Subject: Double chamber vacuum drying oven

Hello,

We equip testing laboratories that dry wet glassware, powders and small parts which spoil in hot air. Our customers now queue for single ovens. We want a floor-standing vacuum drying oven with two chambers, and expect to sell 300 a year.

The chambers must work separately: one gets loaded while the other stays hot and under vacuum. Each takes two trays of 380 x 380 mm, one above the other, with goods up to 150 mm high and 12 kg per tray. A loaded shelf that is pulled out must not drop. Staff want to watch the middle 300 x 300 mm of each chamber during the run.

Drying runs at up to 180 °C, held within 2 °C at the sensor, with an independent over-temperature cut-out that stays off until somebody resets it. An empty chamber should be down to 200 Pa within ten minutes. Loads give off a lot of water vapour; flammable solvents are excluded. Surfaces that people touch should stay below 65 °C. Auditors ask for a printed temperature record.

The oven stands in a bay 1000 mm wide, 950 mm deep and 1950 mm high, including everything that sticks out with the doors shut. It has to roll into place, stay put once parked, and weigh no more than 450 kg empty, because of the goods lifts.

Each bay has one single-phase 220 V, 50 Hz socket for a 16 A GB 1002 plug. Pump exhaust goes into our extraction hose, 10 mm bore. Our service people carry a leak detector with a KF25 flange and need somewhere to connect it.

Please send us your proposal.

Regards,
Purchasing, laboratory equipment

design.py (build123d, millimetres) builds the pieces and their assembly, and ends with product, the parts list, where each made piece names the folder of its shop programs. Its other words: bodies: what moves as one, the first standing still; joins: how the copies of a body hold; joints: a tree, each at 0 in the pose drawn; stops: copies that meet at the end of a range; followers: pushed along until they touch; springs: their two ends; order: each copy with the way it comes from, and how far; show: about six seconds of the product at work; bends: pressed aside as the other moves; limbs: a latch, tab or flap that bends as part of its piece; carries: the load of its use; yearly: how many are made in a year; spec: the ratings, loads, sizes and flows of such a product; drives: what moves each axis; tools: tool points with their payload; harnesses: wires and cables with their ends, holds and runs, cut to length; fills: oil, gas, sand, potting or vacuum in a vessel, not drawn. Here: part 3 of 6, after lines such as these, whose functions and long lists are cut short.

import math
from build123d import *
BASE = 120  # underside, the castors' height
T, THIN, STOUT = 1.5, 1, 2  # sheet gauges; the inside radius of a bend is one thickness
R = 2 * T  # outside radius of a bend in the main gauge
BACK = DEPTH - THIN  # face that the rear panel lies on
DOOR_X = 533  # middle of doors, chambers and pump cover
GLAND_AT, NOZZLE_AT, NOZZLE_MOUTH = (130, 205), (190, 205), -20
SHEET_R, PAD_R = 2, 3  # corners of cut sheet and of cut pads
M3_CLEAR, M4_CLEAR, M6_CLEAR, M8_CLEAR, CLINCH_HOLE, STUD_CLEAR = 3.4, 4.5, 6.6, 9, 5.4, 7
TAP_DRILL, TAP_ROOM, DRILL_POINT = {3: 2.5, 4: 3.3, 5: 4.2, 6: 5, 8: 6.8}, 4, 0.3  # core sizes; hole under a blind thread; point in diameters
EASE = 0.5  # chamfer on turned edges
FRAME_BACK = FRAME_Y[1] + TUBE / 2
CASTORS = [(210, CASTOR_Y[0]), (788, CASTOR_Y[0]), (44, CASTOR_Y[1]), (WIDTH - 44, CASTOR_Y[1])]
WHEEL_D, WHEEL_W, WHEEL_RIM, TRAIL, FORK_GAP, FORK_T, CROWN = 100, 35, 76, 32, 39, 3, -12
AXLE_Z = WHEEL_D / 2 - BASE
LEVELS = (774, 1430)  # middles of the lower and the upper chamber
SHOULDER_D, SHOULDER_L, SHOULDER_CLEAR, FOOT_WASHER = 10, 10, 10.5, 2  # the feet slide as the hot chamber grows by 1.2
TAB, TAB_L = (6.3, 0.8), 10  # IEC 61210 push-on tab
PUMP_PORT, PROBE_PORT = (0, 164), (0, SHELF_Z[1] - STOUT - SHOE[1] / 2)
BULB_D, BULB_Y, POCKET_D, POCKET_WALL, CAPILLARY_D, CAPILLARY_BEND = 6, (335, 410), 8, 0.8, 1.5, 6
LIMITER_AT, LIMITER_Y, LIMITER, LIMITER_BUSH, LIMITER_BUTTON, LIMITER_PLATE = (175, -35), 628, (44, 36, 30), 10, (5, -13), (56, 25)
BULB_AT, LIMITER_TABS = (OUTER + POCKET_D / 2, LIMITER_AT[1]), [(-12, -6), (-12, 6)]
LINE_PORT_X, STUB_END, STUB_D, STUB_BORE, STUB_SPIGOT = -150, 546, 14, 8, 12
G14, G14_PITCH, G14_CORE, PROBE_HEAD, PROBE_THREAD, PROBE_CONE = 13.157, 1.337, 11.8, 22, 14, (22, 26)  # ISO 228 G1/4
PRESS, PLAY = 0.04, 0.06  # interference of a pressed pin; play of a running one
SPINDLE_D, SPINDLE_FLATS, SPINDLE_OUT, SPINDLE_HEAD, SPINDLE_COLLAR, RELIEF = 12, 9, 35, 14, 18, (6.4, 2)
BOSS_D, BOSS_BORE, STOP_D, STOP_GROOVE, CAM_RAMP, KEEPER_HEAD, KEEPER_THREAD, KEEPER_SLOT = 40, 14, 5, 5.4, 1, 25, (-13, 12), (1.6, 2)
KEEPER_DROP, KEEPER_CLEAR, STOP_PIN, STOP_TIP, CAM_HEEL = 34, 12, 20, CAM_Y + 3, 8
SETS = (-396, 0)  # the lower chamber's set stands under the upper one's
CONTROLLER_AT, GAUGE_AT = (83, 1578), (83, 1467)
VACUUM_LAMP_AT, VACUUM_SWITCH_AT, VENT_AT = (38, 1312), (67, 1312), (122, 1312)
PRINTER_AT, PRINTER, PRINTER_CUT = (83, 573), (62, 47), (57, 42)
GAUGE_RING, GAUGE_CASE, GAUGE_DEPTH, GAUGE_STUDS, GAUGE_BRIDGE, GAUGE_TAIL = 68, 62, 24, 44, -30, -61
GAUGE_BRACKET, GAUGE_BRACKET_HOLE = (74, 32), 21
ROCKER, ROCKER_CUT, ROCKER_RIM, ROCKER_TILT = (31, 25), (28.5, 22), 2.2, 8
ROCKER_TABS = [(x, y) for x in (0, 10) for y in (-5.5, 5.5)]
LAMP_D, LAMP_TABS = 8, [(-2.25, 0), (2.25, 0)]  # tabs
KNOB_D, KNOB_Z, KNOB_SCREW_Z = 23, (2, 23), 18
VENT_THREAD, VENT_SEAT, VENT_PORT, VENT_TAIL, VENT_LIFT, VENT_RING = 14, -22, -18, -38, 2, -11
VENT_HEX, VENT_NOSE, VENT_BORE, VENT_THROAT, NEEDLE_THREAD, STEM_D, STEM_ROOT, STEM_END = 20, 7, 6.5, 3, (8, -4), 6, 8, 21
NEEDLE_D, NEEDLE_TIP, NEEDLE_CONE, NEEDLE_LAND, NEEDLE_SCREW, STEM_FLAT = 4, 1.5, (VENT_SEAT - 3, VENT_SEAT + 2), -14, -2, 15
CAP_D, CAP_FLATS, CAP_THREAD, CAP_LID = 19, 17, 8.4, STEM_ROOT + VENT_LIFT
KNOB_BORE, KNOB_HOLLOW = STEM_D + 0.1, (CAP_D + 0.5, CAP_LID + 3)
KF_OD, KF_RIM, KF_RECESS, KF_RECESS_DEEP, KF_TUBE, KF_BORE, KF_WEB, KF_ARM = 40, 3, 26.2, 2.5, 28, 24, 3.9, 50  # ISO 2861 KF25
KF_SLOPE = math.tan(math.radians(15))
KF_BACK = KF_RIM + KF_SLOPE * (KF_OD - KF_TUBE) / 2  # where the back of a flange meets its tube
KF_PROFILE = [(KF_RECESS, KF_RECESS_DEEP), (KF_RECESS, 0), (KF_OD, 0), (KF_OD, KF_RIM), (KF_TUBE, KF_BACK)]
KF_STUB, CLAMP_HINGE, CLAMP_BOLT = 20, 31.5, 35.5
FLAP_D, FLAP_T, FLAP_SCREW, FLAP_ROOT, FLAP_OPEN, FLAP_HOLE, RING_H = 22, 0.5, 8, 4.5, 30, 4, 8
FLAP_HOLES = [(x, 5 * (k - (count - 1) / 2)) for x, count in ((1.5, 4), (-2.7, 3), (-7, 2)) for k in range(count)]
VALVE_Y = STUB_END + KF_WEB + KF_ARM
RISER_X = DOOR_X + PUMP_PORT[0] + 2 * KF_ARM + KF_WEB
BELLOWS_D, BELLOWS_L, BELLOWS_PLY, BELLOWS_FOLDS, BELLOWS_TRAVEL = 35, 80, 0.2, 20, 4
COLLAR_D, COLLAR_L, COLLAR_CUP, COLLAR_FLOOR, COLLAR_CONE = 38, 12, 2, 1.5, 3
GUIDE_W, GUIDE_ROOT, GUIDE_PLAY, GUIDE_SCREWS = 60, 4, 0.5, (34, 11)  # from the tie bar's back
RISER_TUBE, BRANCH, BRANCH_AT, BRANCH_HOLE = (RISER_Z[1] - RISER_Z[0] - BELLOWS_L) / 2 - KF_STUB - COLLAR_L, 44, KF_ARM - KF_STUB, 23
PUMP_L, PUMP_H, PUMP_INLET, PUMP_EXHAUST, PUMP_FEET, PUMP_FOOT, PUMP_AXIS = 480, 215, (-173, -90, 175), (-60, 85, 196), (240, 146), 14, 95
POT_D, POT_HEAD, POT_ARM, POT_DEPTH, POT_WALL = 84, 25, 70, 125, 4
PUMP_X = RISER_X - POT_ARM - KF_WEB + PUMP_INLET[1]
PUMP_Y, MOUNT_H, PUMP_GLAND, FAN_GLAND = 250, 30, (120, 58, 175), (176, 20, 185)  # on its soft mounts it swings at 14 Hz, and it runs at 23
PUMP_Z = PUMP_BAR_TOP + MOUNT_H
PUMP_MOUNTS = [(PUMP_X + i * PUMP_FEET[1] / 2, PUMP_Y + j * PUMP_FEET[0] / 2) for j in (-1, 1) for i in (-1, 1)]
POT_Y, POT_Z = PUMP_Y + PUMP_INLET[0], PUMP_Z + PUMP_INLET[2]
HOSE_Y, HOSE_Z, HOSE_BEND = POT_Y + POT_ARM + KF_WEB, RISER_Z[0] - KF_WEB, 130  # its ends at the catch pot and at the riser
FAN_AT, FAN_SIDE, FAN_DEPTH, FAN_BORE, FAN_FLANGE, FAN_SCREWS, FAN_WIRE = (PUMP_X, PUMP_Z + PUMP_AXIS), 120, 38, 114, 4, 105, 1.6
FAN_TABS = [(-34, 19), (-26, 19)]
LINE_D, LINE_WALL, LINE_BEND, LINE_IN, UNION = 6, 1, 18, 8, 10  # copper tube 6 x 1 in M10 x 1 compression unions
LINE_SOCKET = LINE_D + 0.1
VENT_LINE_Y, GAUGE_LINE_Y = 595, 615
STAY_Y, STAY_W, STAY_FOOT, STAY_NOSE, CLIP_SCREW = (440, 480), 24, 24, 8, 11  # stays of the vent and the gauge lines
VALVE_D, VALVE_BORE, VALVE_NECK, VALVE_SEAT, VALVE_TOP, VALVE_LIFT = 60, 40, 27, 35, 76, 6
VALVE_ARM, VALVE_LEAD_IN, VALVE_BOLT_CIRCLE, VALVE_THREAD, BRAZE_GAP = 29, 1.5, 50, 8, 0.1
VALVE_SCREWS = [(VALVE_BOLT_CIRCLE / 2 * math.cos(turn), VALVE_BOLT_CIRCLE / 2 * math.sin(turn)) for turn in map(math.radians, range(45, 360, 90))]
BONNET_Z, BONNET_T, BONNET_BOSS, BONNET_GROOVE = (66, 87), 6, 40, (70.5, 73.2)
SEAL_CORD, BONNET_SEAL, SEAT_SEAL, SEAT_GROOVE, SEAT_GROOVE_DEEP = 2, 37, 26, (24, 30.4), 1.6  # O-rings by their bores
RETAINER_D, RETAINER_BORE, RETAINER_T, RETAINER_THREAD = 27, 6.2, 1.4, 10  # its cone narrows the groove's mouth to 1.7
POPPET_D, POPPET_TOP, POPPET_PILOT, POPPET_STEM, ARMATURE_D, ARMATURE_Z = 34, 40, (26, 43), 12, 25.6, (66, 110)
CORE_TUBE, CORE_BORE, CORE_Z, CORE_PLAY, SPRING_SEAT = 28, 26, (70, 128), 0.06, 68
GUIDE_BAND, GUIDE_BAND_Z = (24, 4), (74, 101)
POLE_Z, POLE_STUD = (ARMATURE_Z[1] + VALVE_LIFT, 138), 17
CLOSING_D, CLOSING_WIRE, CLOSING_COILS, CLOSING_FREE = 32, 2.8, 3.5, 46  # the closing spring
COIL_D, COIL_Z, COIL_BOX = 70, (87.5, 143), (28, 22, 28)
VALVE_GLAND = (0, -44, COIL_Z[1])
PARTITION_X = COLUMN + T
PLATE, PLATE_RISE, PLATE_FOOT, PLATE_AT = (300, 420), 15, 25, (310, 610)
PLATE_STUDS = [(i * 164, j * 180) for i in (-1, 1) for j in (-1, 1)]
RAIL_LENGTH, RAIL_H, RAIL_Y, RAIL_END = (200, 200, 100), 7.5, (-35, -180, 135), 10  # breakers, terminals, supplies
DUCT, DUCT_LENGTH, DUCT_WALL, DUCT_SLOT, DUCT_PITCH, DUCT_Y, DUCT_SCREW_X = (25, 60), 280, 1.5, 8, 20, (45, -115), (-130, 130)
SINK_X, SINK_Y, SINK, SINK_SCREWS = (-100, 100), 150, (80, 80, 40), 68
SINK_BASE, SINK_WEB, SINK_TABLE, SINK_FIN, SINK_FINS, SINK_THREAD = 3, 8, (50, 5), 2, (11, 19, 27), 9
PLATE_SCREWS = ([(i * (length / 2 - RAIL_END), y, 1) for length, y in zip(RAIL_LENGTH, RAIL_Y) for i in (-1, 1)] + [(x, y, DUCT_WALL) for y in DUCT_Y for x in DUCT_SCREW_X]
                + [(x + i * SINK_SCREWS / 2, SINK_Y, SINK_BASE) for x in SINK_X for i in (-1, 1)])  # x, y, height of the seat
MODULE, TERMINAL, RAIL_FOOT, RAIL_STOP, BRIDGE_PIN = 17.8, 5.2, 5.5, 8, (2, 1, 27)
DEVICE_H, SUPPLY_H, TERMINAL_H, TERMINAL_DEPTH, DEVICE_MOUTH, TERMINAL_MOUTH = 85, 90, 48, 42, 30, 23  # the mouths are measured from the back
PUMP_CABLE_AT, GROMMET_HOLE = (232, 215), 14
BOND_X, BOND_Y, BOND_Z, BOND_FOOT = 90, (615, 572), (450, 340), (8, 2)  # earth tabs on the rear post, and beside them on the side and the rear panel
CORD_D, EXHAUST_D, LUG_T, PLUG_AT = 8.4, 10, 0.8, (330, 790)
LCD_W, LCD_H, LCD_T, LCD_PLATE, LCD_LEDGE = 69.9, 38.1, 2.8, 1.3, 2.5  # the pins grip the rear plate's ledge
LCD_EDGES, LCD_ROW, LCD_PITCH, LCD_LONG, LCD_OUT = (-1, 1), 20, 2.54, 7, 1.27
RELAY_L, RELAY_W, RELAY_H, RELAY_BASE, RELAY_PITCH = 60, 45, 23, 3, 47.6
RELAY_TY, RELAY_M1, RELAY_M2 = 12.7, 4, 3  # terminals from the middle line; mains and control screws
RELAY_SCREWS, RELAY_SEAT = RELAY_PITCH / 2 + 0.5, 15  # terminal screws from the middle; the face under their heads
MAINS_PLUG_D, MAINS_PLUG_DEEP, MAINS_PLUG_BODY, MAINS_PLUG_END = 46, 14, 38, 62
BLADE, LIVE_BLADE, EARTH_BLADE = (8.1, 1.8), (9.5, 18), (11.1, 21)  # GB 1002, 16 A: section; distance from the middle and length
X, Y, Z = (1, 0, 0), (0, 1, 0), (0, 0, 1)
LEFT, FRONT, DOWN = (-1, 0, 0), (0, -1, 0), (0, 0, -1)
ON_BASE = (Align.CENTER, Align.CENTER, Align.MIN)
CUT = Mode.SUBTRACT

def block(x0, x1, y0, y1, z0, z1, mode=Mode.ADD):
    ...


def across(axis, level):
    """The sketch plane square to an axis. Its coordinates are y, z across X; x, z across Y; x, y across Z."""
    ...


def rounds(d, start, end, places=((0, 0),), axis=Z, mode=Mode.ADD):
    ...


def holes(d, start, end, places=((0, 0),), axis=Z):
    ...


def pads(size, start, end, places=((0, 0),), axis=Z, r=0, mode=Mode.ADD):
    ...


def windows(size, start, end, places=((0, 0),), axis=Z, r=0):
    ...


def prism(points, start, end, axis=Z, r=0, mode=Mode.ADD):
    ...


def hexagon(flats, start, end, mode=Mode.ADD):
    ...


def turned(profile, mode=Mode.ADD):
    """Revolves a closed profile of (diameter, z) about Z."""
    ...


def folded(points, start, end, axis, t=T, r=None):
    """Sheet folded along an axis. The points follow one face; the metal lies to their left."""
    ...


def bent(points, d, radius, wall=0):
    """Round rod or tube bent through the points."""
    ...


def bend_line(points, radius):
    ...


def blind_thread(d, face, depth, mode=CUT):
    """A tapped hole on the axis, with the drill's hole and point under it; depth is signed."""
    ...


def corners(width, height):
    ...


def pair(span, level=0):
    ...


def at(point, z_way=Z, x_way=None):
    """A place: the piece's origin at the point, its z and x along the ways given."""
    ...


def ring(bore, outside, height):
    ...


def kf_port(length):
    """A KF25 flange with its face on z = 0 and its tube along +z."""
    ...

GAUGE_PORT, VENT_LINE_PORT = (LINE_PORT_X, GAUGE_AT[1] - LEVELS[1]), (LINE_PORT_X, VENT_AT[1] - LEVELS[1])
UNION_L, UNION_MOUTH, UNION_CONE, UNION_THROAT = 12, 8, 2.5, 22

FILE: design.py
def make_gauge_dial():
    with BuildPart() as dial:
        turned([(3, 0), (57, 0), (57, 0.8), (3, 0.8)])
        with BuildSketch(Plane.XY.offset(0.4)):
            with PolarLocations(24.5, 51, -45, 270, endpoint=True):
                Rectangle(2.5, 0.35)
            with PolarLocations(23.5, 11, -45, 270, endpoint=True):
                Rectangle(4.5, 0.8)
        extrude(amount=0.4, mode=CUT)
    return dial.part


def make_gauge_pointer():
    with BuildPart() as pointer:
        with BuildSketch(Plane.XY.offset(1.4)):
            Circle(3.2)
            Polygon((-9, -1.8), (23, -0.3), (23, 0.3), (-9, 1.8), align=None, rotation=-45)
            Circle(0.78, mode=CUT)
        extrude(amount=0.6)
    return pointer.part


def make_gauge_glass():
    with BuildPart() as glass:
        rounds(57, 3.5, 5)
    return glass.part


def make_gauge_bracket():
    half, width = GAUGE_BRACKET[0] / 2, GAUGE_BRACKET[1]
    with BuildPart() as bracket:
        folded([(-half, -T), (-half, GAUGE_BRIDGE - T), (half, GAUGE_BRIDGE - T), (half, -T)], -width / 2, width / 2, Y)
        holes(GAUGE_BRACKET_HOLE, GAUGE_BRIDGE - T, GAUGE_BRIDGE)
        holes(M4_CLEAR, GAUGE_BRIDGE - T, GAUGE_BRIDGE, pair(GAUGE_STUDS))
    return bracket.part


def make_gauge_connector():
    """Origin at its union end; G1/4 inside at the other"""
    with BuildPart() as connector:
        hexagon(17, 10, 28)
        rounds(UNION, 0, 10)
        turned([(0, 0), (LINE_SOCKET, 0), (LINE_SOCKET, LINE_IN), (4, LINE_IN), (4, 18), (G14, 18), (G14, 28), (0, 28)], CUT)
    return connector.part


def make_switch_housing():
    end = ROCKER_CUT[0] / 2
    with BuildPart() as housing:
        pads(ROCKER, 0, ROCKER_RIM, r=1)
        chamfer(housing.edges().group_by(Axis.Z)[-1], 0.5)
        pads((ROCKER_CUT[0] - 0.3, ROCKER_CUT[1] - 0.3), -17, 0)
        for way in (-1, 1):  # snap wedges
            prism([(way * (end - 0.2), -0.8), (way * (end - 0.05), -T), (way * (end + 0.6), -T - 0.3), (way * (end - 0.2), -11)], -4.8, 4.8, Y)
        windows((ROCKER_CUT[0] - 2.3, ROCKER_CUT[1] - 1.7), -5.6, ROCKER_RIM)
        holes(1.3, 0.4 - ROCKER_CUT[1] / 2, ROCKER_CUT[1] / 2 - 0.4, [(0, ROCKER_RIM / 2)], Y)
        pads((0.8, 6.3), -26, -17, ROCKER_TABS)
    return housing.part


def make_switch_rocker():
    """Tipped to off."""
    reach, half = ROCKER_CUT[0] / 2 - 1.3, ROCKER_CUT[1] / 2 - 1
    hollow = ROCKER_RIM / 2 + 0.3
    tip = hollow + reach * math.tan(math.radians(ROCKER_TILT))
    with BuildPart() as level:
        rounds(2 * reach, -half, half, axis=Y)
        prism([(0, hollow), (-reach, tip), (-reach, -2), (reach, -2), (reach, tip)], -half, half, Y, mode=Mode.INTERSECT)
        rounds(1.2, -half - 0.55, half + 0.55, axis=Y)
    with BuildPart() as rocker:
        with Locations(Location((0, 0, ROCKER_RIM / 2), (0, -ROCKER_TILT, 0))):
            add(level.part)
    return rocker.part


def make_lamp():
    with BuildPart() as lamp:
        rounds(LAMP_D + 2, 0, 4)
        fillet(lamp.edges().group_by(Axis.Z)[-1], 3)
        rounds(LAMP_D, -24, 0)
        pads((0.5, 2.8), -31, -24, LAMP_TABS)
    return lamp.part


def make_printer():
    half = PRINTER_CUT[0] / 2
    with BuildPart() as printer:
        pads(PRINTER, 0, 3, r=2)
        chamfer(printer.edges().group_by(Axis.Z)[-1], 1)
        prism([(-1, 3), (7, 3), (1, 8), (-1, 8)], -28, 28, X)  # tear-off hood
        pads((PRINTER_CUT[0] - 0.4, PRINTER_CUT[1] - 0.4), -55, 0)
        windows((54, 4), -8, 3, [(0, -3)])  # paper slot
        for way in (-1, 1):  # snap wedges
            prism([(way * (half - 0.3), -T), (way * (half + 0.6), -T), (way * (half - 0.3), -12)], -6, 6, Y)
    return printer.part


def make_vent_body():
    """A needle valve: air comes in at the side, before the seat, so the stem sees no vacuum"""
    screw, depth = NEEDLE_THREAD
    with BuildPart() as body:
        hexagon(VENT_HEX, VENT_TAIL + UNION_L, -T)
        turned([(0, VENT_TAIL), (UNION - 1.2, VENT_TAIL), (UNION, VENT_TAIL + 0.6), (UNION, -T), (VENT_THREAD, -T), (VENT_THREAD, VENT_NOSE - 0.6), (VENT_THREAD - 1.2, VENT_NOSE), (0, VENT_NOSE)])
        turned([(0, VENT_TAIL), (UNION_MOUTH, VENT_TAIL), (LINE_SOCKET, VENT_TAIL + UNION_CONE), (LINE_SOCKET, VENT_TAIL + LINE_IN), (VENT_THROAT, VENT_TAIL + LINE_IN), (VENT_THROAT, VENT_SEAT),
                (VENT_BORE, VENT_SEAT), (VENT_BORE, depth - 3), (screw - 1, depth - 2), (screw - 1, depth), (screw, depth), (screw, VENT_NOSE), (0, VENT_NOSE)], CUT)
        holes(TAP_DRILL[5], -VENT_HEX / 2, 0, [(0, VENT_PORT)], Y)
        holes(5, -VENT_HEX / 2, 5 - VENT_HEX / 2, [(0, VENT_PORT)], Y)  # M5
    return body.part


def make_vent_needle():
    groove, land, screw = (VENT_RING - 1, VENT_RING + 1), VENT_BORE - 0.1, NEEDLE_THREAD[0]
    with BuildPart() as needle:
        turned([(0, NEEDLE_CONE[0]), (NEEDLE_TIP, NEEDLE_CONE[0]), (NEEDLE_D, NEEDLE_CONE[1]), (NEEDLE_D, NEEDLE_LAND), (land, NEEDLE_LAND),
                (land, groove[0]), (NEEDLE_D, groove[0]), (NEEDLE_D, groove[1]), (land, groove[1]), (land, NEEDLE_SCREW - 0.8), (screw, NEEDLE_SCREW),
                (screw, STEM_ROOT - 0.3), (screw - 0.6, STEM_ROOT), (STEM_D, STEM_ROOT), (STEM_D, STEM_END - EASE), (STEM_D - 2 * EASE, STEM_END), (0, STEM_END)])
        block(-STEM_D, STEM_D, -STEM_D, EASE - STEM_D / 2, STEM_FLAT, STEM_END, CUT)  # flat for the set screw
    return needle.part


def make_vent_cap():
    """Holds the valve in the panel and stops the needle."""
    top, core, eye = CAP_LID + 2, VENT_THREAD - 1, STEM_D + 0.2
    with BuildPart() as cap:
        turned([(VENT_THREAD, 0), (CAP_D, 0), (CAP_D, top - EASE), (CAP_D - 2 * EASE, top), (eye, top), (eye, CAP_LID), (core, CAP_LID), (core, CAP_THREAD), (VENT_THREAD, CAP_THREAD)])
        windows((4, CAP_D), top / 2, top, pair(CAP_FLATS + 4))
    return cap.part


def make_vent_knob():
    low, top = KNOB_Z
    with BuildPart() as knob:
        turned([(KNOB_HOLLOW[0], low), (KNOB_D, low), (KNOB_D - 1, top - 2), (KNOB_D - 4, top), (0, top), (0, STEM_END), (KNOB_BORE, STEM_END), (KNOB_BORE, KNOB_HOLLOW[1]), KNOB_HOLLOW])
        holes(3, -KNOB_D, 0, [(0, KNOB_SCREW_Z)], Y)  # M3
    return knob.part


def make_vent_filter():
    with BuildPart() as plug:
        turned([(0, -4), (5, -4), (5, 0), (7, 3), (5, 12), (0, 12)])
        hexagon(8, 0, 3)
        holes(2.5, -4, 10)
        holes(1.5, -4, 4, [(0, 5), (0, 8)], X)
    return plug.part


# ================================================================ Vacuum lines and pump
def line_route(port, fitting, tail, turn_y, k):
    """From a chamber's stub round the partition to an instrument; origin at the middle of that chamber's rim."""
    x, z = fitting[0] - DOOR_X, fitting[1] + SETS[k] - LEVELS[k]
    rise = [(x, turn_y, z)] if z != port[1] else []
    return [(port[0], STUB_END - LINE_IN, port[1]), (port[0], turn_y, port[1]), (x, turn_y, port[1]), *rise, (x, -tail - LINE_IN, z)]


GAUGE_ROUTES = [line_route(GAUGE_PORT, GAUGE_AT, GAUGE_TAIL, GAUGE_LINE_Y, k) for k in (0, 1)]
VENT_ROUTES = [line_route(VENT_LINE_PORT, VENT_AT, VENT_TAIL, VENT_LINE_Y, k) for k in (0, 1)]


def copper_line(route):
    with BuildPart() as line:
        bent(route, LINE_D, LINE_BEND, LINE_WALL)
    return line.part


def make_lower_gauge_line():
    return copper_line(GAUGE_ROUTES[0])


def make_upper_gauge_line():
    return copper_line(GAUGE_ROUTES[1])


def make_lower_vent_line():
    return copper_line(VENT_ROUTES[0])


def make_upper_vent_line():
    return copper_line(VENT_ROUTES[1])


def make_union_nut():
    """With its olive; origin at the end of the union."""
    with BuildPart() as nut:
        hexagon(12, -8, 5)
        holes(UNION, -8, 0)
        holes(LINE_D, 0, 5)
    return nut.part


def line_stay(line_x):
    """An angle from the partition under a copper line; origin on the line."""
    reach, top = PARTITION_X - line_x, -LINE_D / 2
    with BuildPart() as stay:
        folded([(reach, top - STAY_FOOT), (reach, top), (-STAY_NOSE, top)], -STAY_W / 2, STAY_W / 2, Y)
        fillet(stay.edges().filter_by(Axis.Z).group_by(Axis.X)[0], R)
        holes(CLINCH_HOLE, top - T, top, [(CLIP_SCREW, 0)])
    return stay.part


def make_vent_stay():
    return line_stay(VENT_AT[0])


def make_gauge_stay():
    return line_stay(GAUGE_AT[0])


def make_line_clip():
    half, width = LINE_D / 2, 10
    with BuildPart() as clip:  # DIN 72571
        rounds(LINE_D + 2 * THIN, -width / 2, width / 2, axis=Y)
        windows((2 * LINE_D, width), -LINE_D, 0)
        pads((LINE_D + 2 * THIN, width), THIN - half, 0)
        block(half, CLIP_SCREW + 6, -width / 2, width / 2, -half, THIN - half)
        holes(LINE_D, -width / 2, width / 2, axis=Y)
        windows((LINE_D, width), -half, 0)
        holes(4.8, -half, 0, [(CLIP_SCREW, 0)])
    return clip.part


def make_valve_body():
    """The floor of the bore is the seat."""
    rim, side_port = VALVE_D - 2 * EASE, [(0, KF_ARM)]
    with BuildPart() as tapping:
        blind_thread(4, VALVE_TOP, -VALVE_THREAD, Mode.ADD)
    with BuildPart() as body:
        turned([(KF_BORE, VALVE_NECK), (rim, VALVE_NECK), (VALVE_D, VALVE_NECK + EASE), (VALVE_D, VALVE_TOP - EASE), (rim, VALVE_TOP),
                (VALVE_BORE + VALVE_LEAD_IN, VALVE_TOP), (VALVE_BORE, VALVE_TOP - VALVE_LEAD_IN), (VALVE_BORE, VALVE_SEAT), (KF_BORE, VALVE_SEAT)])
        add(kf_port(VALVE_NECK))  # KF25 flange
        holes(KF_BORE, 0, KF_ARM, side_port, X)
        holes(KF_TUBE + BRAZE_GAP, KF_ARM - VALVE_ARM, KF_ARM, side_port, X)
        with Locations(*VALVE_SCREWS):
            add(tapping.part, mode=CUT)
    return body.part


def make_valve_arm():
    return kf_port(VALVE_ARM)  # KF25 flange


def make_valve_bonnet():
    """Its spigot seals in the body's bore and seats the spring."""
    (foot, top), flange, spigot, bore, pocket = BONNET_Z, VALVE_TOP + BONNET_T, VALVE_BORE - 0.1, CORE_TUBE + CORE_PLAY, CLOSING_D + 0.6
    with BuildPart() as bonnet:
        turned([(pocket, foot), (spigot - 2 * EASE, foot), (spigot, foot + EASE), (spigot, VALVE_TOP), (VALVE_D, VALVE_TOP), (VALVE_D, flange - EASE), (VALVE_D - 2 * EASE, flange),
                (BONNET_BOSS, flange), (BONNET_BOSS, top), (bore + 2 * EASE, top), (bore, top - EASE), (bore, SPRING_SEAT), (pocket, SPRING_SEAT)])
        turned([*[(BONNET_SEAL, z) for z in BONNET_GROOVE[::-1]], *[(VALVE_BORE, z) for z in BONNET_GROOVE]], CUT)
        holes(M4_CLEAR, VALVE_TOP, flange, VALVE_SCREWS)
    return bonnet.part


def make_core_tube():
    return ring(CORE_BORE, CORE_TUBE, CORE_Z[1] - CORE_Z[0])  # not magnetic, so that the flux crosses the armature's gap


def make_valve_pole():
    """Shuts the core tube; its M8 stud holds the coil."""
    (face, shoulder), plug, (neck, relief) = POLE_Z, CORE_BORE - CORE_PLAY, RELIEF
    tip = shoulder + POLE_STUD
    with BuildPart() as pole:
        turned([(0, face), (plug - 2 * EASE, face), (plug, face + EASE), (plug, CORE_Z[1]), (CORE_TUBE, CORE_Z[1]), (CORE_TUBE, shoulder - EASE), (CORE_TUBE - 2 * EASE, shoulder),
                (neck, shoulder), (neck, shoulder + relief), (8, shoulder + relief), (8, tip - 0.8), (neck, tip), (0, tip)])
    return pole.part


def make_valve_plunger():
    """Poppet, stem and armature in one. The O-ring lies in a recess of the poppet, whose rim is the metal stop."""
    (low, top), (pilot, neck), (root, wide) = ARMATURE_Z, POPPET_PILOT, GUIDE_BAND
    recess, floor = SEAT_GROOVE[1], VALVE_SEAT + SEAT_GROOVE_DEEP
    with BuildPart() as plunger:
        turned([(0, floor), (recess, floor), (recess, VALVE_SEAT), (POPPET_D, VALVE_SEAT), (POPPET_D, POPPET_TOP), (pilot, POPPET_TOP), (pilot, neck),
                (POPPET_STEM, neck), (POPPET_STEM, low), (ARMATURE_D, low), (ARMATURE_D, top - EASE), (ARMATURE_D - 2 * EASE, top), (0, top)])
        blind_thread(6, floor, RETAINER_THREAD)
        for z in GUIDE_BAND_Z:
            turned([(root, z), (CORE_BORE, z), (CORE_BORE, z + wide), (root, z + wide)], CUT)
    return plunger.part


def make_seal_retainer():
    """Origin on the recess's floor. Its cone makes a dovetail of the O-ring's groove."""
    with BuildPart() as retainer:
        turned([(RETAINER_BORE, 0), (SEAT_GROOVE[0], 0), (RETAINER_D, RETAINER_T - 0.3), (RETAINER_D, RETAINER_T), (RETAINER_BORE, RETAINER_T)])
    return retainer.part


def make_guide_band():
    """The armature runs on two of these; their gaps vent the room behind it."""
    root, wide = GUIDE_BAND
    with BuildPart() as band:
        add(ring(root, CORE_BORE - PLAY, wide))
        block(0, CORE_BORE, -1, 1, 0, wide, CUT)
    return band.part


def make_check_seat(drilled=True):
    """A KF25 ring with a pierced web, between a valve and the riser; +x is up."""
    with BuildPart() as seat:
        add(make_centring_ring())
        rounds(KF_BORE, -RING_H / 2, RING_H / 2)
        if drilled:
            holes(FLAP_HOLE, -RING_H / 2, RING_H / 2, FLAP_HOLES)
            holes(3, -RING_H / 2, RING_H / 2, [(FLAP_SCREW, 0)])  # M3
    return seat.part


def make_check_flap():
    """Hangs before the seat's holes. It costs the pump some 30 Pa, and shuts when the other chamber's air fills the riser."""
    with BuildPart() as flap:
        rounds(FLAP_D, 0, FLAP_T)
        holes(3, 0, FLAP_T, [(FLAP_SCREW, 0)])
    return flap.part


def make_valve_spring():
    return ring(CLOSING_D - 2 * CLOSING_WIRE, CLOSING_D, SPRING_SEAT - POPPET_TOP)  # drawn as the room its coils fill


def make_valve_coil():
    """Potted in a steel yoke, whose lid lies on the pole's shoulder."""
    (foot, top), bore, gland = COIL_Z, CORE_TUBE + 0.4, [VALVE_GLAND[:2]]
    with BuildPart() as coil:
        turned([(bore, foot), (COIL_D, foot), (COIL_D, top - 2), (COIL_D - 4, top), (M8_CLEAR, top), (M8_CLEAR, POLE_Z[1]), (bore, POLE_Z[1])])
        pads(COIL_BOX[:2], top - 10 - COIL_BOX[2], top - 10, gland, r=3)  # terminal box with rectifier and economiser
        rounds(14, top - 10, top, gland)
    return coil.part


def make_riser_tube():
    """One half of the riser; origin at the end that takes a flange."""
    with BuildPart() as tube:
        add(ring(KF_BORE, KF_TUBE, RISER_TUBE))
        holes(BRANCH_HOLE, 0, KF_TUBE, [(0, BRANCH_AT)], X)
    return tube.part


def make_riser_branch():
    """Its tube is coped to sit on the riser, whose axis runs along x."""
    with BuildPart() as branch:
        add(kf_port(BRANCH))  # KF25 flange
        holes(KF_TUBE, -KF_OD, KF_OD, [(0, KF_ARM)], X)
    return branch.part


def make_riser_bellows():
    """Takes up the frame's tolerance and the growth between a hot and a cold chamber. Drawn as the room its folds fill"""
    return ring(KF_BORE, BELLOWS_D, BELLOWS_L)


def make_bellows_collar():
    """Its cup centres the bellows' last fold and holds the brazing foil."""
    cup = BELLOWS_D + BRAZE_GAP
    with BuildPart() as cuff:
        turned([(KF_BORE, 0), (cup, 0), (cup, -COLLAR_CUP), (COLLAR_D, -COLLAR_CUP), (COLLAR_D, COLLAR_FLOOR),
                (KF_TUBE, COLLAR_CONE), (KF_TUBE, COLLAR_L), (KF_BORE, COLLAR_L)])
    return cuff.part


def make_riser_guide():
    """A fork above the bellows, whose pull of 70 N would turn the upper valve in its clamp. The riser slides in it as the chambers grow."""
    axis, slot = VALVE_Y - FRAME_BACK, KF_TUBE + GUIDE_PLAY
    tip = axis + KF_TUBE / 2
    with BuildPart() as guide:
        pads((GUIDE_W, tip - GUIDE_ROOT), -STOUT, 0, [(0, (tip + GUIDE_ROOT) / 2)])
        windows((slot, 2 * (KF_TUBE + GUIDE_ROOT)), -STOUT, 0, [(0, tip)], r=KF_BORE / 2)
        ends = guide.edges().filter_by(Axis.Z).group_by(Axis.Y)
        fillet(ends[0] + ends[-1], PAD_R)
        holes(CLINCH_HOLE, -STOUT, 0, pair(*GUIDE_SCREWS))
    return guide.part

def make_test_blank():
    """Shuts the riser's top port, which takes a leak detector or a fine gauge."""
    with BuildPart() as blank:
        turned([(0, KF_RECESS_DEEP), *KF_PROFILE, (KF_TUBE, KF_BACK + EASE), (0, KF_BACK + EASE)])
    return blank.part


def make_riser_flange():
    return kf_port(KF_STUB)  # KF25 flange


def make_pump_hose():
    """A corrugated hose: down from the riser, and forward to the catch pot. Its folds are drawn coarse"""
    drop, reach, cuff, folds = POT_Z - HOSE_Z, HOSE_Y - VALVE_Y, 25, 40
    path = Wire(bend_line([(0, 0, -cuff), (0, 0, drop), (0, reach + cuff, drop)], HOSE_BEND).edges())
    planes = [Plane(path @ (k / (2 * folds)), X, path % (k / (2 * folds))) for k in range(2 * folds + 1)]

    def skin(root, crest):
        return Solid.make_loft([Wire.make_circle((crest if k % 2 else root) / 2, plane) for k, plane in enumerate(planes)], ruled=True)

    with BuildPart() as hose:
        add(skin(KF_BORE + 2, 33))
        add(skin(KF_BORE + 1, 32), mode=CUT)
        with Locations(at((0, 0, 0), DOWN), at((0, reach, drop), Y)):
            add(kf_port(cuff))
    return hose.part


def make_catch_pot():
    """Origin where its ports' axes meet. A baffle turns the inlet's stream down into the bowl."""
    inside = POT_D - 2 * POT_WALL
    with BuildPart() as head:
        rounds(POT_D, -POT_HEAD, POT_HEAD)
        with Locations(at((0, POT_ARM, 0), FRONT), at((-POT_ARM, 0, 0), X)):
            add(kf_port(POT_ARM / 2))
            Cylinder(KF_BORE / 2, POT_ARM, align=ON_BASE, mode=CUT)
        holes(inside, -POT_HEAD, POT_HEAD - POT_WALL)
        Box(inside + 1, STOUT, 2 * POT_HEAD, rotation=(0, 0, -45))
    return head.part


def make_pot_bowl():
    with BuildPart() as bowl:
        rounds(POT_D, -POT_DEPTH, -POT_HEAD)
        fillet(bowl.edges().group_by(Axis.Z)[0], POT_HEAD)
        offset(amount=-POT_WALL, openings=bowl.faces().sort_by(Axis.Z)[-1])
        hexagon(17, -POT_DEPTH - 10, -POT_DEPTH)  # drain plug
    return bowl.part


def make_centring_ring():
    with BuildPart() as carrier:
        turned([(KF_BORE, -RING_H / 2), (26, -RING_H / 2), (26, -KF_WEB / 2), (28, -KF_WEB / 2), (28, KF_WEB / 2), (26, KF_WEB / 2), (26, RING_H / 2), (KF_BORE, RING_H / 2)])
    return carrier.part


def make_clamp_half():
    """One of the two halves of a KF25 clamp: the hinge at -x, the lug for the swing bolt at +x."""
    groove = [(d, KF_WEB / 2 + KF_RIM + KF_SLOPE * (KF_OD - d) / 2) for d in (KF_OD + 2, 32)]
    with BuildPart() as half:
        Cylinder(27.5, 16)
        block(-CLAMP_HINGE, CLAMP_BOLT + 6, -9, 9, -8, 8)
        block(-45, 45, -30, 1, -8, 8, CUT)
        holes(12.4, -8, 0, [(-CLAMP_HINGE, 0)])
        rounds(12, 0, 8, [(-CLAMP_HINGE, 0)])
        turned([(0, -8), (32, -8), *[(d, -z) for d, z in groove[::-1]], *groove, (32, 8), (0, 8)], CUT)
        block(CLAMP_BOLT - 2.6, 45, 0, 9, -2.6, 2.6, CUT)
    return half.part


def make_clamp_bolt():
    with BuildPart() as bolt:
        turned([(0, -34), (5, -34), (5, 0), (10, 0), (10, 4), (0, 4)])
    return bolt.part


def make_wing_nut():
    with BuildPart() as nut:
        rounds(11, 0, 8)
        pads((3, 26), 4, 14)
        holes(5, 0, 8)  # M5
        holes(7, 8, 14)
    return nut.part


def make_pump_body():
    """Origin under the feet; the shaft runs along x, the motor at +x. All that is tended is at the oil box's end, behind the pump cover."""
    end, top = -PUMP_L / 2, PUMP_H
    with BuildPart() as pump:
        pads((124, top - PUMP_FOOT), end, -20, [(0, (top + PUMP_FOOT) / 2)], X, 12)  # oil box
        pads((130, 4), end + 20, -40, [(0, 70 + 16 * k) for k in range(8)], X)  # cooling ribs
        pads((116, 160), -20, 30, [(0, PUMP_FOOT + 80)], X, 20)  # coupling housing
        pads((PUMP_FEET[0] + 30, PUMP_FEET[1] + 26), 0, PUMP_FOOT, r=10)
        holes(M8_CLEAR, 0, PUMP_FOOT, corners(*PUMP_FEET))
        holes(32, end, end + 3, [(0, PUMP_AXIS)], X)  # oil glass
        with Locations(at((end + 12, -32, 132), (-1, 0, 1), Y)):
            Cylinder(13, 55, align=ON_BASE)  # filler neck with its plug
        rounds(18, end - 22, end, [(0, 32)], X)  # drain cock, its hose tail and its lever
        rounds(10, end - 42, end, [(0, 32)], X)
        pads((5, 26), 32, 52, [(end - 12, 0)])
        rounds(52, end - 12, end, [(26, 178)], X)  # cap of the oil mist filter
        rounds(18, 0, 80, [(end + 25, PUMP_EXHAUST[2])], Y)  # gas ballast
        with Locations(at(PUMP_INLET, Y)):
            add(kf_port(KF_ARM))
            Cylinder(KF_BORE / 2, POT_ARM, align=ON_BASE, mode=CUT)
        rounds(17, 0, PUMP_EXHAUST[1], [PUMP_EXHAUST[::2]], Y)  # push-in fitting
        holes(7, 50, PUMP_EXHAUST[1], [PUMP_EXHAUST[::2]], Y)
    return pump.part


def make_pump_motor():
    shaft, end = [(0, PUMP_AXIS)], PUMP_L / 2
    with BuildPart() as motor:
        with BuildSketch(across(X, 30)):
            with Locations(*shaft):
                Circle(60)
                with PolarLocations(62, 20):
                    Rectangle(12, 3)
        extrude(amount=160)
        rounds(138, 190, end, shaft, X)  # fan cowl
        holes(135, 200, end - 1.5, shaft, X)
        windows((6, 80), end - 2, end, [(12 * k, PUMP_AXIS) for k in range(-3, 4)], X)
        holes(14.1, 150, 200, shaft, X)
        block(60, 160, -42, 42, PUMP_AXIS + 42, PUMP_AXIS + 105)  # terminal and capacitor box
        rounds(18, 0, PUMP_GLAND[1], [PUMP_GLAND[::2]], Y)
        rounds(14, PUMP_GLAND[0], FAN_GLAND[0], [FAN_GLAND[1:]], X)
    return motor.part


def make_pump_rotor():
    """The motor's shaft end with its fan, along z."""
    with BuildPart() as rotor:
        turned([(0, 150), (14, 150), (14, 204), (120, 204), (120, 206), (28, 206), (28, 228), (0, 228)])
        with BuildSketch(Plane.XY.offset(206)):
            with PolarLocations(36, 8):
                Rectangle(46, 2)
        extrude(amount=20)
    return rotor.part


def make_pump_mount():
    with BuildPart() as mount:
        turned([(0, -20), (8, -20), (8, 0), (30, 0), (30, 2), (27, MOUNT_H / 2), (30, MOUNT_H - 2), (30, MOUNT_H), (8, MOUNT_H), (8, MOUNT_H - 8), (0, MOUNT_H - 8)])
    return mount.part


def make_fan_frame():
    """Origin on the rear panel's inner face. It blows room air at the pump's motor."""
    screws = corners(FAN_SCREWS, FAN_SCREWS)
    with BuildPart() as frame:
        rounds(FAN_SIDE - 1, 0, FAN_DEPTH)
        for z in (0, FAN_DEPTH - FAN_FLANGE):
            pads((FAN_SIDE, FAN_SIDE), z, z + FAN_FLANGE, r=6)
        block(-40, -20, 0, FAN_SIDE / 2, 0, FAN_DEPTH)  # terminal block
        holes(FAN_BORE, 0, FAN_DEPTH)
        holes(M4_CLEAR, 0, FAN_DEPTH, screws)
        rounds(50, FAN_DEPTH - FAN_FLANGE, FAN_DEPTH)  # motor, on four struts
        for size in ((FAN_SIDE, 5), (5, FAN_SIDE)):
            pads(size, FAN_DEPTH - FAN_FLANGE, FAN_DEPTH)
        turned([(0, 6), (40, 6), (40, 28), (10, 28), (10, FAN_DEPTH), (0, FAN_DEPTH)])
        pads((0.5, 2.8), FAN_SIDE / 2, FAN_SIDE / 2 + 7, FAN_TABS, Y)
    return frame.part


def make_fan_impeller():
    with BuildPart() as impeller:
        with Locations((0, 0, FAN_DEPTH / 2 - 1)):
            with PolarLocations(37, 7):
                Box(34, 28, 1.5, rotation=(50, 0, 0))
        rounds(50, 4, 32)
        turned([(0, 5.9), (40.2, 5.9), (40.2, 28.1), (10.1, 28.1), (10.1, FAN_DEPTH), (0, FAN_DEPTH)], CUT)
    return impeller.part


def make_fan_guard():
    """Its round wires are drawn square"""
    eyes = corners(FAN_SCREWS, FAN_SCREWS)
    with BuildPart() as guard:
        for d in range(FAN_BORE, 10, -16):
            rounds(d + FAN_WIRE, 0, FAN_WIRE)
            holes(d - FAN_WIRE, 0, FAN_WIRE)
        for turn in (-45, 45):
            Box(math.sqrt(2) * FAN_SCREWS, 2 * FAN_WIRE, FAN_WIRE, rotation=(0, 0, turn), align=ON_BASE)
        rounds(9, 0, FAN_WIRE, eyes)
        holes(M4_CLEAR, 0, FAN_WIRE, eyes)
    return guard.part


def make_exhaust_nozzle():
    with BuildPart() as nozzle:
        tail = [(10, 5), (10, 13), (11.5, 13), (10, 19), (11.5, 19), (9.5, 27), (7, 27)]
        turned([(7, NOZZLE_MOUTH), (14, NOZZLE_MOUTH), (14, -12), (16, -12), (16, 0), *tail])
        hexagon(22, 0, 5)
        holes(7, 0, 5)
    return nozzle.part


# ================================================================ Electrical plate
def make_electrical_plate():
    half, foot = PLATE[0] / 2, T - PLATE_RISE
    with BuildPart() as plate:
        folded([(half + PLATE_FOOT, foot), (half, foot), (half, 0), (-half, 0), (-half, foot), (-half - PLATE_FOOT, foot)], -PLATE[1] / 2, PLATE[1] / 2, Y)
        holes(STUD_CLEAR, -PLATE_RISE, foot, PLATE_STUDS)
        holes(CLINCH_HOLE, -T, 0, [p[:2] for p in PLATE_SCREWS])
    return plate.part


def make_mounting_rail(length):
    with BuildPart() as rail:  # EN 60715 top hat, 35 x 7.5
        folded([(-17.5, RAIL_H - 1), (-13.5, RAIL_H - 1), (-13.5, 0), (13.5, 0), (13.5, RAIL_H - 1), (17.5, RAIL_H - 1)], -length / 2, length / 2, X, 1, 0.8)
        holes(M4_CLEAR, 0, 1, pair(length - 2 * RAIL_END))
    return rail.part


def rail_device(width, height=DEVICE_H, depth=68, nose=45, shoulder=44, poles=1, lever=False, lips=34, mouth=DEVICE_MOUTH):
    """A unit for the top hat rail; origin on its back, terminals at +y and -y."""
    front = RAIL_FOOT + depth
    with BuildPart() as device:
        pads((width, height), 0, RAIL_FOOT + shoulder)
        pads((width, nose), 0, front)
        windows((width, lips), 0, RAIL_FOOT)
        windows((width, 35.2), RAIL_FOOT - 1.2, RAIL_FOOT)
        mouths = [(width * ((k + 0.5) / poles - 0.5), way * height / 2) for k in range(poles) for way in (-1, 1)]
        if mouths:
            windows((width / poles / 2, 16), mouth - 4, mouth + 4, mouths)
            holes(min(7, width / poles - 2.5), mouth + 8, front, [(x, y - math.copysign((height - nose) / 4, y)) for x, y in mouths])  # for the driver
        if lever:
            pads((width - 6, 8), front, front + 8, [(0, 5)])
    return device.part


def make_main_breaker():
    return rail_device(2 * MODULE, poles=2, lever=True)


def make_branch_breaker():
    return rail_device(MODULE, lever=True)


def make_pump_contactor():
    return rail_device(MODULE, depth=60, poles=2)


def make_power_supply():
    return rail_device(MODULE, height=SUPPLY_H, depth=55, poles=2)


def make_current_bar(earthed=False):
    """A terminal's two clamps and the bar between them; an earth terminal's has feet on the rail."""
    width, reach = TERMINAL / 2, TERMINAL_H / 2 - 1
    with BuildPart() as bar:
        pads((width, 2 * reach), TERMINAL_MOUTH - 1, TERMINAL_MOUTH + 1)
        pads((width, 9), TERMINAL_MOUTH - 4, TERMINAL_MOUTH + 4, [(0, y) for y, _ in pair(2 * reach - 9)])
        for way in (-1, 1):
            windows((width, 2.4), way * reach, way * (reach - 8), [(0, TERMINAL_MOUTH)], Y)
            if earthed:
                block(-1, 1, way * 15, way * 17, RAIL_FOOT, TERMINAL_MOUTH - 4)
        windows(BRIDGE_PIN[:2], 0, RAIL_FOOT + TERMINAL_DEPTH)
    return bar.part


def make_terminal(earthed=False):
    top = RAIL_FOOT + TERMINAL_DEPTH
    with BuildPart() as terminal:
        add(rail_device(TERMINAL, TERMINAL_H, TERMINAL_DEPTH, 33.4, 31.5, lips=32, mouth=TERMINAL_MOUTH))
        add(make_current_bar(earthed), mode=CUT)
        windows(BRIDGE_PIN[:2], top - BRIDGE_PIN[2], top)
    return terminal.part


def make_terminal_bridge(poles):
    with BuildPart() as bridge:
        pads((poles * TERMINAL - 1, 3), 0, 4)
        pads(BRIDGE_PIN[:2], -BRIDGE_PIN[2], 0, [((k - (poles - 1) / 2) * TERMINAL, 0) for k in range(poles)])
    return bridge.part


def make_rail_stop():
    return rail_device(RAIL_STOP, 45, 32, 25, 24, poles=0)


def make_wire_duct():
    width, height = DUCT
    with BuildPart() as duct:
        pads((DUCT_LENGTH, width), 0, height)
        windows((DUCT_LENGTH, width - 2 * DUCT_WALL), DUCT_WALL, height)
        windows((DUCT_LENGTH, 1.2), height - 4.5, height - 3, [(0, y) for y, _ in pair(width)])  # for the lid's hooks
        windows((DUCT_SLOT, width), 10, height, [(DUCT_PITCH * k, 0) for k in range(-6, 7)])
        holes(M4_CLEAR, 0, DUCT_WALL, [(x, 0) for x in DUCT_SCREW_X])
    return duct.part


def make_duct_lid():
    half = DUCT[0] / 2
    hook = [(half + DUCT_WALL, DUCT_WALL), (half + DUCT_WALL, -4.5), (half, -4.5), (half - 0.5, -3), (half, -3), (half, 0)]
    with BuildPart() as lid:
        prism([*hook, *[(-y, z) for y, z in hook[::-1]]], -DUCT_LENGTH / 2, DUCT_LENGTH / 2, X)
    return lid.part


def make_heat_sink():
    """An extrusion along y, its fins upright in the column's draught."""
    width, length, height = SINK
    with BuildPart() as sink:
        with BuildSketch(across(Y, -length / 2)) as section:
            Rectangle(width, SINK_BASE, align=(Align.CENTER, Align.MIN))
            Rectangle(SINK_WEB, height, align=(Align.CENTER, Align.MIN))
            with Locations((0, height - SINK_TABLE[1] / 2)):
                Rectangle(*SINK_TABLE)
            with Locations(*[(0, z) for z in SINK_FINS]):
                Rectangle(SINK_TABLE[0], SINK_FIN)
        extrude(section.sketch, length, dir=Y)
        holes(M4_CLEAR, 0, SINK_BASE, pair(SINK_SCREWS))
        taps = [(0, way * RELAY_PITCH / 2) for way in (-1, 1)]
        holes(4, height - SINK_THREAD, height, taps)  # M4
        holes(TAP_DRILL[4], height - SINK_THREAD - 3, height, taps)
    return sink.part


def make_cable_gland():
    with BuildPart() as gland:
        turned([(0, -9), (20, -9), (20, 0), (21, 0), (21, 22), (23, 22), (16, 27), (0, 27)])
        hexagon(25, 0, 6.5)
        hexagon(25, 10, 22)
        holes(CORD_D, -9, 27)  # closed on the cord
    return gland.part


def make_grommet():
    with BuildPart() as grommet:
        turned([(10, -3), (19, -3), (19, -THIN), (GROMMET_HOLE, -THIN), (GROMMET_HOLE, 0), (19, 0), (19, 2), (10, 2)])
        rims = grommet.edges().filter_by(GeomType.CIRCLE).group_by(Axis.Z)
        fillet(rims[0] + rims[-1], 1)
    return grommet.part


# ================================================================ Units as sold
def make_thermostat_body():
    """Origin on its bracket, z toward the rear panel."""
    button, aside = LIMITER_BUTTON
    with BuildPart() as body:
        pads(LIMITER[:2], -LIMITER[2], 0, r=3)
        rounds(LIMITER_BUSH, 0, 7)
        rounds(6, 7, 10)  # the spindle sets the limit
        windows((6, 1), 8.5, 10)
        rounds(button, 0, 8, [(aside, 0)])  # reset
    return body.part


def make_thermostat_bulb():
    """With its capillary, in the chamber's coordinates."""
    (x, z), inner, turn = BULB_AT, LIMITER_AT[0] + 13, FRAME_BACK + 7
    with BuildPart() as bulb:
        bent([(x, BULB_Y[1], z), (x, turn, z), (inner, turn, z), (inner, LIMITER_Y - LIMITER[2], z)], CAPILLARY_D, CAPILLARY_BEND)
        rounds(BULB_D, *BULB_Y, [BULB_AT], Y)
    return bulb.part


def make_thermostat_tabs():
    with BuildPart() as tabs:
        pads(TAB, -LIMITER[2] - TAB_L, -LIMITER[2], LIMITER_TABS)
    return tabs.part


def make_lcd_glass():
    with BuildPart() as glass:
        with Locations((0, 0, LCD_PLATE / 2)):
            Box(LCD_W, LCD_H, LCD_PLATE)
        with Locations((0, 0, (LCD_PLATE + LCD_T) / 2)):
            Box(LCD_W, LCD_H, LCD_T - LCD_PLATE)
        for edge in LCD_EDGES:  # the front plate stops short, so that the pins reach the rear plate's contacts
            with Locations((0, edge * (LCD_H - LCD_LEDGE) / 2, (LCD_PLATE + LCD_T) / 2)):
                Box(LCD_W, LCD_LEDGE, LCD_T - LCD_PLATE, mode=CUT)
    return glass.part


def make_lcd_pins():
    with BuildPart() as pins:
        for edge in LCD_EDGES:
            inner, outer = edge * (LCD_H / 2 - 1.5), edge * (LCD_H / 2 + LCD_OUT)
            with BuildSketch(Plane.YZ):  # a clip with two jaws, and its leg
                with BuildLine():
                    Polyline((inner, LCD_PLATE), (inner, LCD_PLATE + 0.3), (outer + 0.15 * edge, LCD_PLATE + 0.3), (outer + 0.15 * edge, -LCD_LONG), (outer - 0.15 * edge, -LCD_LONG),
                             (outer - 0.15 * edge, -0.3), (inner, -0.3), (inner, 0), (edge * LCD_H / 2, 0), (edge * LCD_H / 2, LCD_PLATE), close=True)
                make_face()
            clip = extrude(amount=0.3, both=True, mode=Mode.PRIVATE)
            with Locations(*[((i - (LCD_ROW - 1) / 2) * LCD_PITCH, 0, 0) for i in range(LCD_ROW)]):
                add(clip)
    return pins.part


def make_relay_base():
    with BuildPart() as base:
        with Locations((0, 0, RELAY_BASE / 2)):
            Box(RELAY_L, RELAY_W, RELAY_BASE)
        fillet(base.edges().filter_by(Axis.Z), 2)
        with Locations((-RELAY_PITCH / 2, 0, RELAY_BASE), (RELAY_PITCH / 2, 0, RELAY_BASE)):
            Hole(M4_CLEAR / 2)
        with Locations((RELAY_PITCH / 2 + 10, 0, RELAY_BASE / 2)):
            Box(20, M4_CLEAR, RELAY_BASE, mode=CUT)
    return base.part


def make_relay_body():
    tall = RELAY_H - RELAY_BASE
    seat = RELAY_BASE + 0.55 * tall  # the terminals' level
    with BuildPart() as body:
        with Locations((0, 0, RELAY_BASE + tall / 2)):
            Box(RELAY_L - 1, RELAY_W - 1, tall)
        fillet(body.edges().filter_by(Axis.Z), 2)
        fillet(body.faces().sort_by(Axis.Z)[-1].edges(), 0.8)
        for end in (-1, 1):
            with Locations((end * RELAY_PITCH / 2, 0, RELAY_BASE + tall / 2)):  # room for the mounting screw's head
                Cylinder(M4_CLEAR + 0.5, tall, mode=CUT)
            with Locations((end * (RELAY_PITCH / 2 + 10), 0, RELAY_BASE + tall / 2)):
                Box(20, 2 * M4_CLEAR + 1, tall, mode=CUT)
            with Locations(*[(end * (RELAY_PITCH / 2 + 3), side * RELAY_TY, seat + 10) for side in (-1, 1)]):
                Box(17, 11, 20, mode=CUT)
        with Locations((8, 0, RELAY_H)):
            Cylinder(1.5, 2, mode=CUT)
    return body.part


def make_relay_terminals():
    seat = RELAY_BASE + 0.55 * (RELAY_H - RELAY_BASE)
    with BuildPart() as terminals:
        for end, size in ((-1, RELAY_M1), (1, RELAY_M2)):
            for side in (-1, 1):
                with Locations((end * RELAY_SCREWS, side * RELAY_TY, seat + 0.5)):
                    Box(10, 9, 1)
                with Locations((end * RELAY_SCREWS, side * RELAY_TY, seat + 1 + 0.35 * size)):
                    Cylinder(size, 0.7 * size)
                with Locations((end * RELAY_SCREWS, side * RELAY_TY, seat + 1 + 0.7 * size)):
                    Box(0.3 * size, 1.3 * size, 0.6 * size, mode=CUT)
                    Box(1.3 * size, 0.3 * size, 0.6 * size, mode=CUT)
    return terminals.part


def make_relay_lamp():
    with BuildPart() as lamp:
        with Locations((8, 0, RELAY_H - 0.5)):
            Cylinder(1.5, 1)
    return lamp.part


def make_mains_plug():
    with BuildPart() as plug:
        rounds(MAINS_PLUG_D, 0, MAINS_PLUG_DEEP)
        with BuildSketch(Plane.XY.offset(MAINS_PLUG_DEEP)):
            Circle(MAINS_PLUG_D / 2)
        with BuildSketch(Plane.XY.offset(MAINS_PLUG_BODY)):
            RectangleRounded(22, 15, 6)
        loft()
        rounds(CORD_D + 2, MAINS_PLUG_BODY, MAINS_PLUG_END)
        for k in range(5):  # ribs of the bend relief
            rounds(CORD_D + 6 - 0.6 * k, MAINS_PLUG_BODY + 4.8 * k + 1, MAINS_PLUG_BODY + 4.8 * k + 3.8)
    return plug.part


def make_plug_contacts():
    """Three blades that go in one way only, so that breakers, relays and thermostats always lie in the live core."""
    with BuildPart() as contacts:
        for turn, (radius, length) in ((90, EARTH_BLADE), (210, LIVE_BLADE), (330, LIVE_BLADE)):
            with BuildSketch():
                with PolarLocations(radius, 1, turn):
                    Rectangle(*BLADE, rotation=0 if turn == 90 else 90)
            extrude(amount=-length)
    return contacts.part


# ================================================================ Fasteners
def make_screw(d, length, head, height, socket=0, hidden=False):
    """Pan head with a cross recess, or button head with a hexagon socket."""
    with BuildPart() as screw:
        turned([(0, -length), (0.8 * d, -length), (d, 0.12 * d - length), (d, 0), (head, 0), (head, height), (0, height)])
        if hidden:
            chamfer(screw.edges().group_by(Axis.Z)[-1], 0.4 * height)
        else:
            fillet(screw.edges().group_by(Axis.Z)[-1], 0.6 * height)
        if socket:
            hexagon(socket, 0.3 * height, height, CUT)
        else:
            windows((0.55 * head, 0.22 * d), 0.4 * height, height)
            windows((0.22 * d, 0.55 * head), 0.4 * height, height)
    return screw.part


def make_bolt(length):
    with BuildPart() as bolt:  # M8
        turned([(0, -length), (6.8, -length), (8, 0.6 - length), (8, 0), (0, 0)])
        hexagon(13, 0, 5.3)
    return bolt.part


def make_shoulder_screw():
    """Origin at the shoulder's end."""
    top = SHOULDER_L + 7
    with BuildPart() as screw:  # ISO 7379, M8
        turned([(0, -13), (6.5, -13), (8, -12.25), (8, -2.8), (6.25, -2.8), (6.25, 0), (SHOULDER_D, 0), (SHOULDER_D, SHOULDER_L), (16, SHOULDER_L), (16, top - EASE), (15, top), (0, top)])
        hexagon(5, top - 4.2, top, CUT)
    return screw.part


def make_nut(d, flats, height, flange=0):
    with BuildPart() as nut:
        hexagon(flats, 0, height)
        if flange:
            rounds(flange, 0, 1)
        holes(d, 0, height)
    return nut.part


def make_lock_nut():
    with BuildPart() as nut:  # M8
        hexagon(13, 0, 6.8)
        rounds(12, 6.8, 9.2)
        holes(8, 0, 9.2)
    return nut.part


def make_weld_stud(d, length):
    with BuildPart() as stud:
        turned([(0, 0), (d + 1.5, 0), (d + 1.5, 0.75), (d + 1, 1), (0.9 * d, 1), (0.9 * d, 2), (d, 2), (d, length - 0.1 * d), (0.8 * d, length), (0, length)])
    return stud.part


def make_earth_tab():
    with BuildPart() as tab:
        rounds(BOND_FOOT[0], 0, BOND_FOOT[1])
        pads(TAB, BOND_FOOT[1], BOND_FOOT[1] + TAB_L)
    return tab.part


def make_clinch_stud():
    with BuildPart() as stud:  # M5
        turned([(0, 0), (5, 0), (5, 11.4), (3.8, 12), (0, 12)])
    return stud.part


def make_set_screw():
    with BuildPart() as screw:  # M3
        rounds(3, -8, 0)
        hexagon(1.5, -2, 0, CUT)
    return screw.part


def make_stop_pin():
    with BuildPart() as pin:  # ISO 8752 spring pin
        turned([(STOP_D - 2, 0), (STOP_D - 1, 0), (STOP_D, -1), (STOP_D, 1 - STOP_PIN), (STOP_D - 1, -STOP_PIN), (STOP_D - 2, -STOP_PIN)])
        block(-0.3, 0.3, -STOP_D, 0, -STOP_PIN, 0, CUT)
    return pin.part


def make_o_ring(bore, cord):
    with BuildPart() as seal:  # drawn free
        Torus((bore + cord) / 2, cord / 2)
    return seal.part


def make_cap_screw():
    with BuildPart() as screw:  # M4 x 12
        turned([(0, -12), (3.1, -12), (4, -11.5), (4, 0), (7, 0), (7, 3.6), (6.3, 4), (0, 4)])
        hexagon(3, 1.8, 4, CUT)
    return screw.part


# ================================================================ Places
CHAMBERS = [Pos(DOOR_X, 0, z) for z in LEVELS]
CASTOR_PLACES = [Pos(x, y, BASE) for x, y in CASTORS]
ON_AXLE = at((0, -TRAIL, AXLE_Z), X)
PUMP = at((PUMP_X, PUMP_Y, PUMP_Z), Z, Y)
POT = Pos(RISER_X, POT_Y, POT_Z)
BAY_FAN = at((FAN_AT[0], BACK, FAN_AT[1]), FRONT)
ON_PUMP_FEET = [Pos(x, y, PUMP_Z + PUMP_FOOT) for x, y in PUMP_MOUNTS]
VALVE = at((PUMP_PORT[0] + KF_ARM, VALVE_Y, PUMP_PORT[1]), LEFT, FRONT)
